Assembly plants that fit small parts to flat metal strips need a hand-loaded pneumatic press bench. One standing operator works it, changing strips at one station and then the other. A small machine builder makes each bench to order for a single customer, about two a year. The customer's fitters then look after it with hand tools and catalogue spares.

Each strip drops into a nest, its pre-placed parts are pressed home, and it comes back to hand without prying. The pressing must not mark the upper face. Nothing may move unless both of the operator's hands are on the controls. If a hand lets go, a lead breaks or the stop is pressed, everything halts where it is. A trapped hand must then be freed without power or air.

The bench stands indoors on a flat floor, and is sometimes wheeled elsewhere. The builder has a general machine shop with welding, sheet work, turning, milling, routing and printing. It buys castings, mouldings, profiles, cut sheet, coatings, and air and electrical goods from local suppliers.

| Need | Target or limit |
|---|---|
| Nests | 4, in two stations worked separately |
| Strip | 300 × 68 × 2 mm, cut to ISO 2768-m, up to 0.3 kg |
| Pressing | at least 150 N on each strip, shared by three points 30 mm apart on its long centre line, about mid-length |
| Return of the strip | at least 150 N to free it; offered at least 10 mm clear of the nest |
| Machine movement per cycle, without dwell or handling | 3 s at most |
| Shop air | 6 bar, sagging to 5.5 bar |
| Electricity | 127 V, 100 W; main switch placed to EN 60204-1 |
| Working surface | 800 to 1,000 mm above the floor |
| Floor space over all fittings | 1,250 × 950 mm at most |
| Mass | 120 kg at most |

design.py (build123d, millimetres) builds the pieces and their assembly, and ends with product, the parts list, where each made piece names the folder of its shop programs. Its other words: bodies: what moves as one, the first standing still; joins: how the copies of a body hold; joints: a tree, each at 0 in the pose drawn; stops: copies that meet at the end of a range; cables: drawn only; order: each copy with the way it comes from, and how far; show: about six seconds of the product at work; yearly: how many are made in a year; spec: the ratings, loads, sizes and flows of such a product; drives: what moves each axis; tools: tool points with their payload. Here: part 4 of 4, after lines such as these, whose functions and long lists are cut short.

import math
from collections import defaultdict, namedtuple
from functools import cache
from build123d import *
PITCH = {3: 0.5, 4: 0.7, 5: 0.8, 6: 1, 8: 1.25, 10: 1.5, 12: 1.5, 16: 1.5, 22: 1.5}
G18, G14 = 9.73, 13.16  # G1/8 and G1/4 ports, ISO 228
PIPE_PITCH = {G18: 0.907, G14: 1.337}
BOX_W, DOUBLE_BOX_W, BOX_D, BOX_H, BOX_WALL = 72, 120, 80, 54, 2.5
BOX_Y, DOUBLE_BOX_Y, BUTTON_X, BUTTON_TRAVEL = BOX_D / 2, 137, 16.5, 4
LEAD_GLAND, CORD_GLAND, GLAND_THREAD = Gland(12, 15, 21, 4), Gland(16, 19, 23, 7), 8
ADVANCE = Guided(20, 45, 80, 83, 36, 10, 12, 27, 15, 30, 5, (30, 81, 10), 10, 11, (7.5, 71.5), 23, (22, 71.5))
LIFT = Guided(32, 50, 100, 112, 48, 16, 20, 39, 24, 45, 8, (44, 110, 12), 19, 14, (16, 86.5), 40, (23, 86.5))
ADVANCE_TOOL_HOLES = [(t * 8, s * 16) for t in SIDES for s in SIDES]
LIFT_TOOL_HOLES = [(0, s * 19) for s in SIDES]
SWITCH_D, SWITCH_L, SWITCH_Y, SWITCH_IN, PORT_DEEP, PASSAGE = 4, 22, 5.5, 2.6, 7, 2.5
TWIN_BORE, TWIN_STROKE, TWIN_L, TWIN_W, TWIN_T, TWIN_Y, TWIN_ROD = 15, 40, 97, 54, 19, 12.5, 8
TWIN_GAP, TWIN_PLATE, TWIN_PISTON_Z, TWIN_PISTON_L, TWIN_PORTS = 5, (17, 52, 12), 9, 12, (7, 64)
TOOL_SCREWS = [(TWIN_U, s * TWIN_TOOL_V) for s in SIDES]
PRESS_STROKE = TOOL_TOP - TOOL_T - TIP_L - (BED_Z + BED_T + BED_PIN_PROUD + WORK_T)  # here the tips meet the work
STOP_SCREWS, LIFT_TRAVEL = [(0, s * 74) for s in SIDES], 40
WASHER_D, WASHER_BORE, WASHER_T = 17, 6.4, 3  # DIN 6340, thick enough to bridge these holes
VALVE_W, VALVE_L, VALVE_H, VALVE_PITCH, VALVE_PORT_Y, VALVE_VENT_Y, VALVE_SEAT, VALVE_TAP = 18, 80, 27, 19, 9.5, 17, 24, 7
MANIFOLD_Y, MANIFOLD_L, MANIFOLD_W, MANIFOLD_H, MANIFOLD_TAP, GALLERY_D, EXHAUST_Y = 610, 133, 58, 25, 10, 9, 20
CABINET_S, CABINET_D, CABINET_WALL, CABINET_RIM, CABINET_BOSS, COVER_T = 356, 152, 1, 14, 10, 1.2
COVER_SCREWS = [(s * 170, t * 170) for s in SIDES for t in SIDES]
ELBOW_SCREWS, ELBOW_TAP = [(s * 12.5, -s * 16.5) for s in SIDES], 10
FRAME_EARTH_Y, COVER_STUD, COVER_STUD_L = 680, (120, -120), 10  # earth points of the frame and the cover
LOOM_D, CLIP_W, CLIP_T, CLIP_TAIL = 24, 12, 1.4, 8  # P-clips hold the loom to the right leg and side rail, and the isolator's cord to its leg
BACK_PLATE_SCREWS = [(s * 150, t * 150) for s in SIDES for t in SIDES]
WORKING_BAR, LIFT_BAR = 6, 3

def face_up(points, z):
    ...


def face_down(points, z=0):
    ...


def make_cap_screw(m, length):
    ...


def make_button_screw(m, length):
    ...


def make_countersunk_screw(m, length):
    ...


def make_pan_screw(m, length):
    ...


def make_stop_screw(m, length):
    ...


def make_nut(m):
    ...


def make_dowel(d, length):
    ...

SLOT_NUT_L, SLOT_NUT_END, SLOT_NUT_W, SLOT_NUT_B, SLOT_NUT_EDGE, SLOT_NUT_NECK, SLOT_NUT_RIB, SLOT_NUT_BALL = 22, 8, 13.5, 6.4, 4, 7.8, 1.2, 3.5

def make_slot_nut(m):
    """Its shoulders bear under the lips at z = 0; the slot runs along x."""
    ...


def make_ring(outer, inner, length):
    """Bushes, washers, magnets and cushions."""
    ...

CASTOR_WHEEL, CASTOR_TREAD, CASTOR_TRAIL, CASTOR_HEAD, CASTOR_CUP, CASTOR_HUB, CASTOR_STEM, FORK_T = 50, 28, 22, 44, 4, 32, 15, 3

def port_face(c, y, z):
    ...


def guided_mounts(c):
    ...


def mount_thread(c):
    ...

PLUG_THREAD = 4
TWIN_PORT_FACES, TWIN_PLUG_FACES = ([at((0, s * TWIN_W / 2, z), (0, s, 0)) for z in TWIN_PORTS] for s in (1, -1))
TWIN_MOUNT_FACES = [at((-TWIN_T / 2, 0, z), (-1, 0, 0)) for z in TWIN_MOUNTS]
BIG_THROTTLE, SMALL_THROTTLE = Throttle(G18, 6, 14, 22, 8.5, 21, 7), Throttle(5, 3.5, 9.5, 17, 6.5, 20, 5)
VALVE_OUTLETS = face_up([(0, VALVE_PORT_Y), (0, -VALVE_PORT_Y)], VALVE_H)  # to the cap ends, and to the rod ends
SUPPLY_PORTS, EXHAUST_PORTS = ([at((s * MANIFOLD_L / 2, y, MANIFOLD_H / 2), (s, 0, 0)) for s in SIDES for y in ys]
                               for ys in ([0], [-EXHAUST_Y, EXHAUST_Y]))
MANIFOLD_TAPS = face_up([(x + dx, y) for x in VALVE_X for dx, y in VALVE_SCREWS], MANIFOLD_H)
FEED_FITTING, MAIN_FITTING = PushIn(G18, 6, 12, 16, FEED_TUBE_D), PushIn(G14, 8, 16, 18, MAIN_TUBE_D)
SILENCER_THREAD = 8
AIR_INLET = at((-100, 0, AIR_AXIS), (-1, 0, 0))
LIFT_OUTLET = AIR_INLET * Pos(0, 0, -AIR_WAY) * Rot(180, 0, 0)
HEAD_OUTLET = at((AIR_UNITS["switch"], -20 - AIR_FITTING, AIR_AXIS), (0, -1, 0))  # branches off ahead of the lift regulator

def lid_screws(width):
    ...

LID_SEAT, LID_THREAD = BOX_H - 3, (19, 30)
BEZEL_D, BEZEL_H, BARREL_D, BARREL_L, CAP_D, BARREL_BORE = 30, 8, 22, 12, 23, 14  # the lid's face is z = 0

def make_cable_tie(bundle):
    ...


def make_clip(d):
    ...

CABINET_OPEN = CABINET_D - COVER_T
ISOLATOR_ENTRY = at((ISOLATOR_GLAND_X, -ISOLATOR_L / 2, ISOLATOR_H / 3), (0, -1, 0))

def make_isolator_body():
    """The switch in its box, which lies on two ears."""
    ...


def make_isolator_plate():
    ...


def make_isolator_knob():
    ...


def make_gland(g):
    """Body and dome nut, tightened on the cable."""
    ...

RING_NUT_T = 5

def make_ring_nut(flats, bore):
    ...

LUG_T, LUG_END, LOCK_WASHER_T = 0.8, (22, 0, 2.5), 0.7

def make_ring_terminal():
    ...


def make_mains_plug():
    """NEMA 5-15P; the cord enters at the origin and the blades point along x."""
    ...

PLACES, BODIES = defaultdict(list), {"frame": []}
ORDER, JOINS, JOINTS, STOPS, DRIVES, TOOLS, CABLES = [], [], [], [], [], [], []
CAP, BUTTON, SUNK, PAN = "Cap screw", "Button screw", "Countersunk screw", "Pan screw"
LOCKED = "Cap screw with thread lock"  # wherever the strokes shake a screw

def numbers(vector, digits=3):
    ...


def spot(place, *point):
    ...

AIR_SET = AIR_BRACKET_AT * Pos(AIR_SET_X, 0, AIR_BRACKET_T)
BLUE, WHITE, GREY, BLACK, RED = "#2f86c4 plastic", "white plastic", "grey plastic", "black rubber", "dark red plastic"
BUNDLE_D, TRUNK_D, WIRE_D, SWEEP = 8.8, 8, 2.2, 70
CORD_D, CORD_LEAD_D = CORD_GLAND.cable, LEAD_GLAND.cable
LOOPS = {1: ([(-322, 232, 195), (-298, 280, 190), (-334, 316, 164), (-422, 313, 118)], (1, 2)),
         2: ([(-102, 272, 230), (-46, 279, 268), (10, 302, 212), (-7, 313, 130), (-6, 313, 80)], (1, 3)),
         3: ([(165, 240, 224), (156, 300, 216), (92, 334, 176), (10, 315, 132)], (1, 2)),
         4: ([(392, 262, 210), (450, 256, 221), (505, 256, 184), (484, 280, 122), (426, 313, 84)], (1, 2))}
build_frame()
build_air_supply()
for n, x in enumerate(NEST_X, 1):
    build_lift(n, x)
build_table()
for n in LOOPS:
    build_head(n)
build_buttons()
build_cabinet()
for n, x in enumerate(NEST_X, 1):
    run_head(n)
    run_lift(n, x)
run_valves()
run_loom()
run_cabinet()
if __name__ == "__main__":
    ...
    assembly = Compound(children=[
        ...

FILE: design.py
        *[place * make_isolator_body() for place in PLACES["Isolator"]],  # Isolator
        *[place * make_isolator_plate() for place in PLACES["Isolator plate"]],  # Isolator plate
        *[place * make_isolator_knob() for place in PLACES["Isolator knob"]],  # Isolator knob
        *[place * make_gland(CORD_GLAND) for place in PLACES["Cord gland"]],  # Cord gland
        *[place * make_gland(LEAD_GLAND) for place in PLACES["Lead gland"]],  # Lead gland
        *[place * make_clip(LOOM_D) for place in PLACES["Loom clip"]],  # Loom clip
        *[place * make_clip(CORD_D) for place in PLACES["Cord clip"]],  # Cord clip
        *[place * make_ring_nut(22, 16) for place in PLACES["Gland nut"]],  # Gland nut
        *[place * make_ring(11, 6.4, LOCK_WASHER_T) for place in PLACES["Lock washer"]],  # Lock washer
        *[place * make_ring_terminal() for place in PLACES["Earth lug"]],  # Earth lug
        *[place * make_mains_plug() for place in PLACES["Mains plug"]],  # Mains plug
        *[place * make_cable_tie(BUNDLE_D) for place in PLACES["Cable tie"]],  # Cable tie
        *[place * make_cable_tie(LOOM_D) for place in PLACES["Loom tie"]],  # Loom tie
        *[place * make_slot_nut(6) for place in PLACES["Slot nut M6"]],  # Slot nut M6
        *[place * make_slot_nut(5) for place in PLACES["Slot nut M5"]],  # Slot nut M5
        *[place * make_slot_nut(4) for place in PLACES["Slot nut M4"]],  # Slot nut M4
        *[place * make_button_screw(4, 6) for place in PLACES["Button screw M4x6"]],  # Button screw M4x6
        *[place * make_button_screw(4, 8) for place in PLACES["Button screw M4x8"]],  # Button screw M4x8
        *[place * make_button_screw(5, 12) for place in PLACES["Button screw M5x12"]],  # Button screw M5x12
        *[place * make_button_screw(5, 16) for place in PLACES["Button screw M5x16"]],  # Button screw M5x16
        *[place * make_button_screw(6, 10) for place in PLACES["Button screw M6x10"]],  # Button screw M6x10
        *[place * make_button_screw(6, 14) for place in PLACES["Button screw M6x14"]],  # Button screw M6x14
        *[place * make_button_screw(6, 16) for place in PLACES["Button screw M6x16"]],  # Button screw M6x16
        *[place * make_button_screw(6, 8) for place in PLACES["Button screw M6x8"]],  # Button screw M6x8
        *[place * make_button_screw(8, 20) for place in PLACES["Button screw M8x20"]],  # Button screw M8x20
        *[place * make_cap_screw(3, 16) for place in PLACES["Cap screw M3x16"]],  # Cap screw M3x16
        *[place * make_cap_screw(4, 10) for place in PLACES["Cap screw M4x10"]],  # Cap screw M4x10
        *[place * make_cap_screw(4, 16) for place in PLACES["Cap screw M4x16"]],  # Cap screw M4x16
        *[place * make_cap_screw(4, 20) for place in PLACES["Cap screw M4x20"]],  # Cap screw M4x20
        *[place * make_cap_screw(4, 30) for place in PLACES["Cap screw M4x30"]],  # Cap screw M4x30
        *[place * make_cap_screw(5, 10) for place in PLACES["Cap screw M5x10"]],  # Cap screw M5x10
        *[place * make_cap_screw(5, 16) for place in PLACES["Cap screw M5x16"]],  # Cap screw M5x16
        *[place * make_cap_screw(6, 16) for place in PLACES["Cap screw M6x16"]],  # Cap screw M6x16
        *[place * make_cap_screw(6, 18) for place in PLACES["Cap screw M6x18"]],  # Cap screw M6x18

        *[place * make_cap_screw(6, 20) for place in PLACES["Cap screw M6x20"]],  # Cap screw M6x20
        *[place * make_cap_screw(6, 25) for place in PLACES["Cap screw M6x25"]],  # Cap screw M6x25
        *[place * make_cap_screw(4, 12) for place in PLACES["Cap screw with thread lock M4x12"]],  # Cap screw with thread lock M4x12
        *[place * make_cap_screw(4, 16) for place in PLACES["Cap screw with thread lock M4x16"]],  # Cap screw with thread lock M4x16
        *[place * make_cap_screw(4, 20) for place in PLACES["Cap screw with thread lock M4x20"]],  # Cap screw with thread lock M4x20
        *[place * make_cap_screw(5, 12) for place in PLACES["Cap screw with thread lock M5x12"]],  # Cap screw with thread lock M5x12
        *[place * make_cap_screw(5, 16) for place in PLACES["Cap screw with thread lock M5x16"]],  # Cap screw with thread lock M5x16
        *[place * make_cap_screw(5, 25) for place in PLACES["Cap screw with thread lock M5x25"]],  # Cap screw with thread lock M5x25
        *[place * make_cap_screw(6, 20) for place in PLACES["Cap screw with thread lock M6x20"]],  # Cap screw with thread lock M6x20
        *[place * make_cap_screw(6, 25) for place in PLACES["Cap screw with thread lock M6x25"]],  # Cap screw with thread lock M6x25
        *[place * make_countersunk_screw(6, 35) for place in PLACES["Countersunk screw M6x35"]],  # Countersunk screw M6x35
        *[place * make_dowel(3, 8) for place in PLACES["Dowel 3x8"]],  # Dowel 3x8
        *[place * make_dowel(4, 16) for place in PLACES["Dowel 4x16"]],  # Dowel 4x16
        *[place * make_dowel(6, 20) for place in PLACES["Dowel 6x20"]],  # Dowel 6x20
        *[place * make_button_screw(6, 12) for place in PLACES["Earth stud M6x12"]],  # Earth stud M6x12
        *[place * make_button_screw(6, 20) for place in PLACES["Earth stud M6x20"]],  # Earth stud M6x20
        *[place * make_nut(6) for place in PLACES["Nut M6"]],  # Nut M6
        *[place * make_nut(8) for place in PLACES["Nut M8"]],  # Nut M8
        *[place * make_pan_screw(3, 30) for place in PLACES["Pan screw M3x30"]],  # Pan screw M3x30
        *[place * make_stop_screw(8, 45) for place in PLACES["Stop screw M8x45"]],  # Stop screw M8x45
        *[place * make_nut(10) for place in PLACES["Thin nut M10"]],  # Thin nut M10
        *[place * make_ring(WASHER_D, WASHER_BORE, WASHER_T) for place in PLACES["Yoke washer"]],  # Yoke washer
    ])


# ---------------------------------------------------------------- product

EXTRUSION, PLATE, SHEET = "aluminium 6063-T6", "aluminium 6061-T6", "aluminium 5052-H32"
AL, STEEL, BRONZE, BRASS, NBR, FERRITE, PA, PBT, PC = "aluminium", "steel", "phosphor bronze", "brass", "rubber NBR", "bonded ferrite", "PA6", "PBT-GF30", "PC"
BARE, ANODISED, ZINC, BEIGE = "aluminium", "anodised aluminium", "zinc steel", "#c9bd9c paint"
ADVANCE_UNIT = "guided pneumatic cylinder, bore 20, stroke 45, ports G1/8, magnet piston, with locating holes"
LIFT_UNIT = "guided pneumatic cylinder, bore 32, stroke 50, ports G1/8, magnet piston"
TWIN_UNIT = "twin-rod pneumatic cylinder, bore 15, stroke 40, ports M5, magnet piston, with locating holes"
AIR_UNIT = ("air preparation set G1/4: lockable shut-off, filter regulator with gauge, soft-start dump valve 24 V 2 W, "
            "branch with pressure switch, lift regulator with gauge and return flow")
VALVE_UNIT = ("pneumatic solenoid valve 5/3, G1/8, 24 V DC, closed middle, manual residual pressure release for both outlets, "
              "two 3 W coils with plugs and diodes, manifold gasket")
CASTOR_UNIT = "swivel machine castor, polyurethane wheel 50 x 28, stem M10 x 15, total lock with brake on wheel and swivel, 100 kg"
START_UNIT = "flush push button 22 mm, green, spring return, with clip-on contacts 1 NO + 1 NC, 24 V 3 A"
STOP_UNIT = "emergency stop button 22 mm, latching, pull to release, with clip-on contacts 2 NC, 24 V 3 A"
KEY_UNIT = "key switch 22 mm, two positions with detent, with clip-on contact 1 NO, 24 V 3 A"
ISOLATOR_UNIT = "enclosed two-pole isolator switch 250 V 16 A, with detent, padlockable, entry M16"


def made(folder, material, finish):
    return {"folder": folder, "material": material, "finish": finish}


def bought(name, material, finish, grams, tapped_holes=None, **more):
    return {"bought": name, "material": material, "finish": finish, "grams": grams, **({"threads": tapped_holes} if tapped_holes else {}), **more}


def threads(places, d, length, male=False):
    return [{"male": male, "d": d, "pitch": (PITCH | PIPE_PITCH)[d], "from": numbers(p.position), "to": numbers(spot(p, 0, 0, length))} for p in places]


def guided_threads(c):
    m, depth = mount_thread(c)
    return threads(guided_mounts(c), m, -depth) + threads([port_face(c, c.port_y, z) for z in c.ports], G18, -PORT_DEEP)


BARREL_THREAD = threads([Pos()], BARREL_D, -BARREL_L, True)
CABINET_THREADS = (threads(face_up(BACK_PLATE_SCREWS, CABINET_BOSS), 6, CABINET_WALL - CABINET_BOSS)
                   + threads(face_up(COVER_SCREWS, CABINET_OPEN), 6, -CABINET_BOSS))
STANDARDS = {CAP: "ISO4762", LOCKED: "ISO4762", BUTTON: "ISO7380", SUNK: "ISO10642", PAN: "ISO7045",
             "Stop screw": "ISO4017", "Earth stud": "ISO7380", "Nut": "ISO4032", "Thin nut": "ISO4035", "Dowel": "ISO2338"}
UNPLATED = {CAP: "blackened steel", LOCKED: "blackened steel", BUTTON: "blackened steel", "Dowel": STEEL}
BRIGHT = (f"{CAP} M4x16", f"{LOCKED} M5x16")  # as in the locator blocks and the beds
FASTENERS = {name: {"bought": f"{STANDARDS[kind]} {size}", "finish": ZINC if name in BRIGHT else UNPLATED.get(kind, ZINC)}
             for name in PLACES for kind, _, size in [name.rpartition(" ")] if kind in STANDARDS}
RATED = {drive["joint"]: drive["rated"] for drive in DRIVES}


def every(joint, value, heads=LOOPS):
    return {f"{joint} {n}": value for n in heads}


product = {
    "name": "Four-nest pneumatic press assembly bench",
    "yearly": 2,
    "pieces": {
        "Front top rail": made("front_top_rail", EXTRUSION, ANODISED),
        "Rear top rail": made("rear_top_rail", EXTRUSION, ANODISED),
        "Middle top rail": made("middle_top_rail", EXTRUSION, ANODISED),
        "Front lower rail": made("front_lower_rail", EXTRUSION, ANODISED),
        "Middle lower rail": made("middle_lower_rail", EXTRUSION, ANODISED),
        "Rear bottom rail": made("rear_bottom_rail", EXTRUSION, ANODISED),
        "Top side rail": made("top_side_rail", EXTRUSION, ANODISED),
        "Bottom side rail": made("bottom_side_rail", EXTRUSION, ANODISED),
        "Inner rail": made("inner_rail", EXTRUSION, ANODISED),
        "Front leg": made("front_leg", EXTRUSION, ANODISED),
        "Rear leg": made("rear_leg", EXTRUSION, ANODISED),
        "Upright": made("upright", EXTRUSION, ANODISED),
        "Castor plate": made("castor_plate", PLATE, BARE),
        "Top plate": made("top_plate", PLATE, BARE),
        "Left strip": made("left_strip", PLATE, BARE),
        "Middle strip": made("middle_strip", PLATE, BARE),
        "Right strip": made("right_strip", PLATE, BARE),
        "Rear spacer": made("rear_spacer", PLATE, BARE),
        "Short riser": made("short_riser", PLATE, BARE),
        "Long riser": made("long_riser", PLATE, BARE),
        "Saddle": made("saddle", PLATE, BARE),
        "Adapter": made("adapter", PLATE, BARE),
        "Tool plate": made("tool_plate", PLATE, BARE),
        "Locator block": made("locator_block", PLATE, BARE),
        "Yoke": made("yoke", PLATE, BARE),
        "Foot plate": made("foot_plate", PLATE, BARE),
        "Nest end": made("nest_end", PLATE, "black anodise"),
        "Bed": made("bed", PLATE, "black anodise"),
        "Tip": made("tip", "acetal (POM)", "black plastic"),
        "Ram": made("ram", PLATE, BARE),
        "Button shroud": made("button_shroud", PLATE, "black anodise"),
        "Valve plate": made("valve_plate", SHEET, BARE),
        "Shelf": made("shelf", SHEET, BARE),
        "Air bracket": made("air_bracket", SHEET, BARE),
        "Back plate": made("back_plate", SHEET, BARE),
        "Advance barrel": bought(ADVANCE_UNIT, AL, ANODISED, 481, guided_threads(ADVANCE)),
        "Advance end cover": bought(ADVANCE_UNIT, AL, BARE, 4.9),
        "Advance rod cover": bought(ADVANCE_UNIT, AL, BARE, 4.3),
        "Advance cover ring": bought(ADVANCE_UNIT, NBR, BLACK, 0.1),
        "Advance snap ring": bought(ADVANCE_UNIT, STEEL, "blackened steel", 1.0),
        "Advance cushion": bought(ADVANCE_UNIT, NBR, BLACK, 0.1),
        "Advance rod seal": bought(ADVANCE_UNIT, NBR, BLACK, 0.2),
        "Advance guide bush": bought(ADVANCE_UNIT, BRONZE, "bronze", 16),
        "Advance port plug": bought(ADVANCE_UNIT, BRASS, "brass", 2.1),
        "Advance piston": bought(ADVANCE_UNIT, AL, BARE, 6.3),
        "Advance magnet": bought(ADVANCE_UNIT, FERRITE, "dark grey plastic", 1.1),
        "Advance piston seal": bought(ADVANCE_UNIT, NBR, BLACK, 0.3),
        "Advance piston rod": bought(ADVANCE_UNIT, STEEL, "chrome", 46),
        "Advance guide rod": bought(ADVANCE_UNIT, STEEL, "chrome", 78),
        "Advance end plate": bought(ADVANCE_UNIT, AL, ANODISED, 59, threads(face_up(ADVANCE_TOOL_HOLES, 0), 5, ADVANCE.plate[2])),
        "Lift barrel": bought(LIFT_UNIT, AL, ANODISED, 989, guided_threads(LIFT)),
        "Lift end cover": bought(LIFT_UNIT, AL, BARE, 33),
        "Lift rod cover": bought(LIFT_UNIT, AL, BARE, 20),
        "Lift cover ring": bought(LIFT_UNIT, NBR, BLACK, 0.2),
        "Lift snap ring": bought(LIFT_UNIT, STEEL, "blackened steel", 1.7),
        "Lift cushion": bought(LIFT_UNIT, NBR, BLACK, 0.5),
        "Lift rod seal": bought(LIFT_UNIT, NBR, BLACK, 0.3),
        "Lift guide bush": bought(LIFT_UNIT, BRONZE, "bronze", 51),
        "Lift port plug": bought(LIFT_UNIT, BRASS, "brass", 2.1),
        "Lift piston": bought(LIFT_UNIT, AL, BARE, 22),
        "Lift magnet": bought(LIFT_UNIT, FERRITE, "dark grey plastic", 1.8),
        "Lift piston seal": bought(LIFT_UNIT, NBR, BLACK, 0.5),
        "Lift piston rod": bought(LIFT_UNIT, STEEL, "chrome", 144),
        "Lift guide rod": bought(LIFT_UNIT, STEEL, "chrome", 281),
        "Lift end plate": bought(LIFT_UNIT, AL, ANODISED, 136, threads(face_up(LIFT_TOOL_HOLES, 0), 6, LIFT.plate[2])),
        "Slide barrel": bought(TWIN_UNIT, AL, ANODISED, 162, threads(TWIN_MOUNT_FACES, 4, -TWIN_T) + threads(TWIN_PORT_FACES + TWIN_PLUG_FACES, 5, -5)),
        "Slide end cover": bought(TWIN_UNIT, AL, BARE, 2.9),
        "Slide rod cover": bought(TWIN_UNIT, BRONZE, "bronze", 40),
        "Slide cover ring": bought(TWIN_UNIT, NBR, BLACK, 0.1),
        "Slide snap ring": bought(TWIN_UNIT, STEEL, "steel", 0.8),
        "Slide rod seal": bought(TWIN_UNIT, NBR, BLACK, 0.2),
        "Slide port plug": bought(TWIN_UNIT, BRASS, "brass", 0.6, threads([Pos()], 5, -PLUG_THREAD, True)),
        "Slide piston": bought(TWIN_UNIT, AL, BARE, 3.7),
        "Slide magnet": bought(TWIN_UNIT, FERRITE, "dark grey plastic", 0.8),
        "Slide piston seal": bought(TWIN_UNIT, NBR, BLACK, 0.2),
        "Slide piston rod": bought(TWIN_UNIT, STEEL, "chrome", 36),
        "Slide end plate": bought(TWIN_UNIT, AL, ANODISED, 27, threads(face_up([(0, v) for _, v in TOOL_SCREWS], 0), 4, TWIN_PLATE[2])),
        "Magnet switch": bought("magnet switch 24 V 40 mA on a twin lead, with clamp screw for a 4 mm round groove", PA, "light grey plastic", 2),
        "Large speed control stem": bought("meter-out speed control elbow G1/8, push-in 4 mm", BRASS, "nickel", 17,
                                           threads([Pos()], BIG_THROTTLE.thread, -BIG_THROTTLE.thread_l, True)),
        "Large speed control body": bought("meter-out speed control elbow G1/8, push-in 4 mm", PBT, WHITE, 3),
        "Small speed control stem": bought("meter-out speed control elbow M5, push-in 4 mm", BRASS, "nickel", 4.4,
                                           threads([Pos()], SMALL_THROTTLE.thread, -SMALL_THROTTLE.thread_l, True)),
        "Small speed control body": bought("meter-out speed control elbow M5, push-in 4 mm", PBT, WHITE, 1.5),
        "Solenoid valve": bought(VALVE_UNIT, AL, BARE, 110, threads(VALVE_OUTLETS, G18, -PORT_DEEP)),
        "Valve coil": bought(VALVE_UNIT, PA, "black plastic", 45),
        "Manifold": bought("manifold for six G1/8 valves, ports G1/4, with a separating disc in the supply gallery", AL, ANODISED, 425,
                           threads(SUPPLY_PORTS + EXHAUST_PORTS, G14, -MANIFOLD_TAP) + threads(MANIFOLD_TAPS, 3, -VALVE_TAP)),
        "Silencer": bought("pneumatic silencer G1/4, porous plastic", "PE", WHITE, 4, threads([Pos()], G14, -SILENCER_THREAD, True)),
        "Supply fitting": bought("straight push-in fitting G1/4 for 8 mm tube, round body", BRASS, "nickel", 18,
                                 threads([Pos()], G14, -MAIN_FITTING.thread_l, True)),
        "Outlet fitting": bought("straight push-in fitting G1/8 for 6 mm tube, round body", BRASS, "nickel", 9,
                                 threads([Pos()], G18, -FEED_FITTING.thread_l, True)),
        "Y branch": bought("push-in Y fitting, 6 mm to two 4 mm tubes, with a mounting hole", PBT, "#ddd5cb plastic", 7),
        "Air set body": bought(AIR_UNIT, AL, "light grey paint", 700),
        "Regulator knob": bought(AIR_UNIT, PA, "black plastic", 25),
        "Shut-off handle": bought(AIR_UNIT, PA, "red plastic", 12),
        "Filter bowl": bought(AIR_UNIT, PC, "clear", 22),
        "Pressure gauge": bought(AIR_UNIT, STEEL, "black paint", 50),
        "Dump valve coil": bought(AIR_UNIT, PA, "black plastic", 55),
        "Cable bush": bought("ribbed nylon cable bush for a 38 mm hole", PA, "light grey plastic", 5),
        "Castor head": bought(CASTOR_UNIT, STEEL, ZINC, 62, threads([Pos()], 10, CASTOR_STEM, True)),
        "Castor fork": bought(CASTOR_UNIT, STEEL, ZINC, 122),
        "Castor wheel": bought(CASTOR_UNIT, "polyurethane", "dark grey plastic", 48),
        "Start box base": bought("base of a surface box for one 22 mm operator", PC, "black plastic", 50,
                                 threads(face_up(lid_screws(BOX_W), LID_THREAD[0]), 3, LID_THREAD[1] - LID_THREAD[0])),
        "Start box lid": bought("lid of a surface box for one 22 mm operator", PC, WHITE, 42),
        "Stop box base": bought("base of a surface box for two 22 mm operators", PC, "black plastic", 70,
                                threads(face_up(lid_screws(DOUBLE_BOX_W), LID_THREAD[0]), 3, LID_THREAD[1] - LID_THREAD[0])),
        "Stop box lid": bought("lid of a surface box for two 22 mm operators", PC, WHITE, 62),
        "Start bezel": bought(START_UNIT, PA, "chrome", 7, BARREL_THREAD),
        "Start button": bought(START_UNIT, PA, "#2f9a55 plastic", 4),
        "Stop collar": bought(STOP_UNIT, PA, "yellow plastic", 14, BARREL_THREAD),
        "Stop mushroom": bought(STOP_UNIT, PA, "#d8322e plastic", 22),
        "Key switch bezel": bought(KEY_UNIT, PA, "chrome", 7, BARREL_THREAD),
        "Key barrel": bought(KEY_UNIT, PA, "black plastic", 18),
        "Key": bought(KEY_UNIT, BRASS, "nickel", 8),
        "Operator nut": bought("mounting nut M22 x 1.5 for a 22 mm operator", PA, "black plastic", 2, threads([Pos()], BARREL_D, RING_NUT_T)),
        "Start contact block": bought(START_UNIT, PA, "dark grey plastic", 22),
        "Stop contact block": bought(STOP_UNIT, PA, "dark grey plastic", 22),
        "Key contact block": bought(KEY_UNIT, PA, "dark grey plastic", 22),
        "Distribution box": bought("distribution box with twelve keyed M8 plugs, 24 V 2 A a port", PBT, "dark grey plastic", 130),
        "Cabinet": bought("steel enclosure 356 x 356 x 152, drilled to order", STEEL, BEIGE, 2842, CABINET_THREADS),
        "Cabinet cover": bought("screw cover for a steel enclosure 356 x 356, with earth stud", STEEL,
                                BEIGE, 1195, threads(face_down([COVER_STUD]), 6, COVER_STUD_L, True)),
        "DIN rail": bought("top-hat rail 35 x 7.5, EN 60715, 270 long", STEEL, ZINC, 101),
        "Safety relay": bought("two-channel safety relay 24 V 6 A for two-hand or stop circuits, with spring clip for DIN rail",
                               PA, "yellow plastic", 190),
        "Power supply": bought("power supply 100-240 V to 24 V 4 A 100 W, with spring clip for DIN rail", PC, "dark grey plastic", 270),
        "Circuit breaker": bought("two-pole circuit breaker C6 A 250 V, with spring clip for DIN rail", PA, WHITE, 200),
        "Fuse terminal": bought("fuse terminal with a 5 x 20 fuse T3.15 A, with spring clip for DIN rail", PA, "black plastic", 18),
        "PLC": bought("PLC 24 V with 32 inputs and 16 transistor outputs 0.5 A in two separately fed groups, with spring clip for DIN rail",
                      PC, "light grey plastic", 550),
        "Terminal strip": bought("terminal strip of 40 two-level terminal blocks 4.2 wide, 24 V 10 A, with spring clip for DIN rail", PA, GREY, 320),
        "Mains terminals": bought("four covered terminal blocks 250 V 16 A and four bridged earth blocks, with spring clip for DIN rail", PA, GREY, 85),
        "Loom elbow": bought("die-cast flanged cable entry elbow, bore 25", AL, BARE, 120, threads([Pos(*p) for p in ELBOW_SCREWS], 4, ELBOW_TAP)),
        "Isolator": bought(ISOLATOR_UNIT, PC, GREY, 210, threads([ISOLATOR_ENTRY], CORD_GLAND.thread, -GLAND_THREAD - 2)),
        "Isolator plate": bought(ISOLATOR_UNIT, PA, "yellow plastic", 12),
        "Isolator knob": bought(ISOLATOR_UNIT, PA, "red plastic", 10),
        "Cord gland": bought("nylon cord gland M16 x 1.5 for a 7 mm cord", PA, "black plastic",
                             6, threads([Pos()], CORD_GLAND.thread, -GLAND_THREAD, True)),
        "Lead gland": bought("nylon cord gland M12 x 1.5 for a 4 mm lead", PA, "black plastic",
                             4, threads([Pos()], LEAD_GLAND.thread, -GLAND_THREAD, True)),
        "Loom clip": bought("nylon loop clip for a 24 mm loom and an M5 screw", PA, WHITE, 2.2),
        "Cord clip": bought("nylon loop clip for a 7 mm cord and an M5 screw", PA, WHITE, 1),
        "Gland nut": bought("nylon lock nut M16 x 1.5", PA, "black plastic", 1.5, threads([Pos()], 16, RING_NUT_T)),
        "Yoke washer": bought("hardened clamping washer DIN 6340, 6.4 x 17 x 3", STEEL, "blackened steel", 4.6),
        "Lock washer": bought("toothed lock washer DIN 6797 A 6.4", STEEL, ZINC, 0.3),
        "Earth lug": bought("crimp ring terminal for M6 studs", "copper, tinned", "tin", 1.2),
        "Mains plug": bought("moulded mains plug NEMA 5-15P, 127 V 10 A", "PVC", "black plastic", 30),
        "Cable tie": bought("cable tie 2.5 x 100, nylon, 80 N", PA, WHITE, 0.3, flexible=True),
        "Loom tie": bought("cable tie 2.5 x 160, nylon, 80 N", PA, WHITE, 0.4, flexible=True),
        "Slot nut M6": bought("T-slot nut for profile, slot 8, M6, drop-in with ball, steel", STEEL, ZINC,
                              13.8, threads([Pos(0, 0, SLOT_NUT_RIB)], 6, -SLOT_NUT_RIB - SLOT_NUT_B)),
        "Slot nut M5": bought("T-slot nut for profile, slot 8, M5, drop-in with ball, steel", STEEL, ZINC,
                              14.3, threads([Pos(0, 0, SLOT_NUT_RIB)], 5, -SLOT_NUT_RIB - SLOT_NUT_B)),
        "Slot nut M4": bought("T-slot nut for profile, slot 8, M4, drop-in with ball, steel", STEEL, ZINC,
                              14.8, threads([Pos(0, 0, SLOT_NUT_RIB)], 4, -SLOT_NUT_RIB - SLOT_NUT_B)),
        **FASTENERS},
    "bodies": BODIES,
    "joins": JOINS,
    "joints": JOINTS,
    "stops": STOPS,
    "drives": DRIVES,
    "tools": TOOLS,
    # Rails: mains 127 V 1.2 A, by plug and cord to the mains terminals, out and back by the isolator's four cores, and by the C6 breaker to the supply.
    #   Earth from one block each to the supply, the cover's stud and the cabinet's stud, and from there to the frame's; the blocks' feet earth the back plate.
    #   24 V from the 4 A supply, through a 3.15 A fuse to the terminal strip: PLC 0.4 A, three safety relays 0.3 A, switches and buttons 0.3 A.
    #   Safe 24 V from the stop relay: the dump valve 0.1 A, and through the two-hand relays at most six valve coils at a time, 0.75 A.
    #   Air by two 8 mm tubes from the air set: 6 bar to the manifold's right end for the heads, and 3 bar to its left end for the lifts.
    # Drives: a station's two lifts, two advance cylinders and two slides each share a 5/3 valve, by two 6 mm tubes, two Y branches and four 4 mm tubes.
    #   Each of the twelve coils has a 0.5 A PLC output, by the coil box's trunk. There are no brakes or encoders.
    # Sensors: two magnet switches on each cylinder, to PLC inputs by the left and right switch boxes' trunks; the pressure switch, by a lead of its own.
    #   By these switches the PLC raises a station's beds only while its heads are up and back, and advances the heads only while the beds are down.
    # Buttons, each by a lead of its own: each start pair goes to its two-hand relay, which alone feeds the PLC's outputs for all six coils of that station.
    #   No cylinder moves either way without a coil, so a button let go, a PLC fault or a broken lead halts heads and beds where they are, on trapped air.
    #   The stop's two channels go to the stop relay, which cuts the safe 24 V: the valves shut and their supply is dumped. The key, off and on, resets it.
    #   Each valve's bleed button then empties its cylinders, without power or air. After a reset the PLC first runs all cylinders home, which fills their rod ends.
    # Cores: three trunks of 15, four start leads and the stop's of 4, the pressure switch's 3, key and dump valve 2 each: 72 on the strip's 80 ways.
    "cables": CABLES,
    "order": ORDER,
    "show": [
        {"move": every("start", BUTTON_TRAVEL), "seconds": 0.3},
        {"move": every("advance", ADVANCE.stroke), "seconds": 0.6},
        {"move": every("down", PRESS_STROKE), "seconds": 0.7},
        {"move": every("down", PRESS_STROKE), "seconds": 0.5},
        {"move": every("down", 0), "seconds": 0.5},
        {"move": every("advance", 0), "seconds": 0.6},
        {"move": every("lift", LIFT_TRAVEL), "seconds": 0.8},  # to the stop screws, which offers the work above its guides
        {"move": every("start", 0), "seconds": 0.4},
        {"move": every("start", BUTTON_TRAVEL), "seconds": 0.3},
        {"move": every("lift", 0), "seconds": 0.7},
        {"move": every("start", 0), "seconds": 0.2}],
    "spec": {"grams": 97000,
             "volts": 127, "watts": 100,
             "work": [{"drive": joint, "by": "fluid", "out": joint, "travel": travel, "newtons": newtons, "rated": RATED[joint]}
                      for joint, travel, newtons in (("advance 1", ADVANCE.stroke, 20), ("down 1", TWIN_STROKE, 150), ("lift 1", LIFT_TRAVEL, 150))],
             "loads": [{"on": "Tip-2", "newtons": RATED["down 1"], "way": [0, 0, 1]}, {"on": "Bed-1", "newtons": RATED["down 1"], "way": [0, 0, -1]}],
             "flows": [{"of": "air", "bar": bar, "in": numbers(spot(AIR_SET * AIR_INLET, 0, 0, -2)),
                        "out": numbers(spot(AIR_SET * outlet, 0, 0, -2)), "bore": 5}
                       for outlet, bar in ((HEAD_OUTLET, WORKING_BAR), (LIFT_OUTLET, LIFT_BAR))]},
}
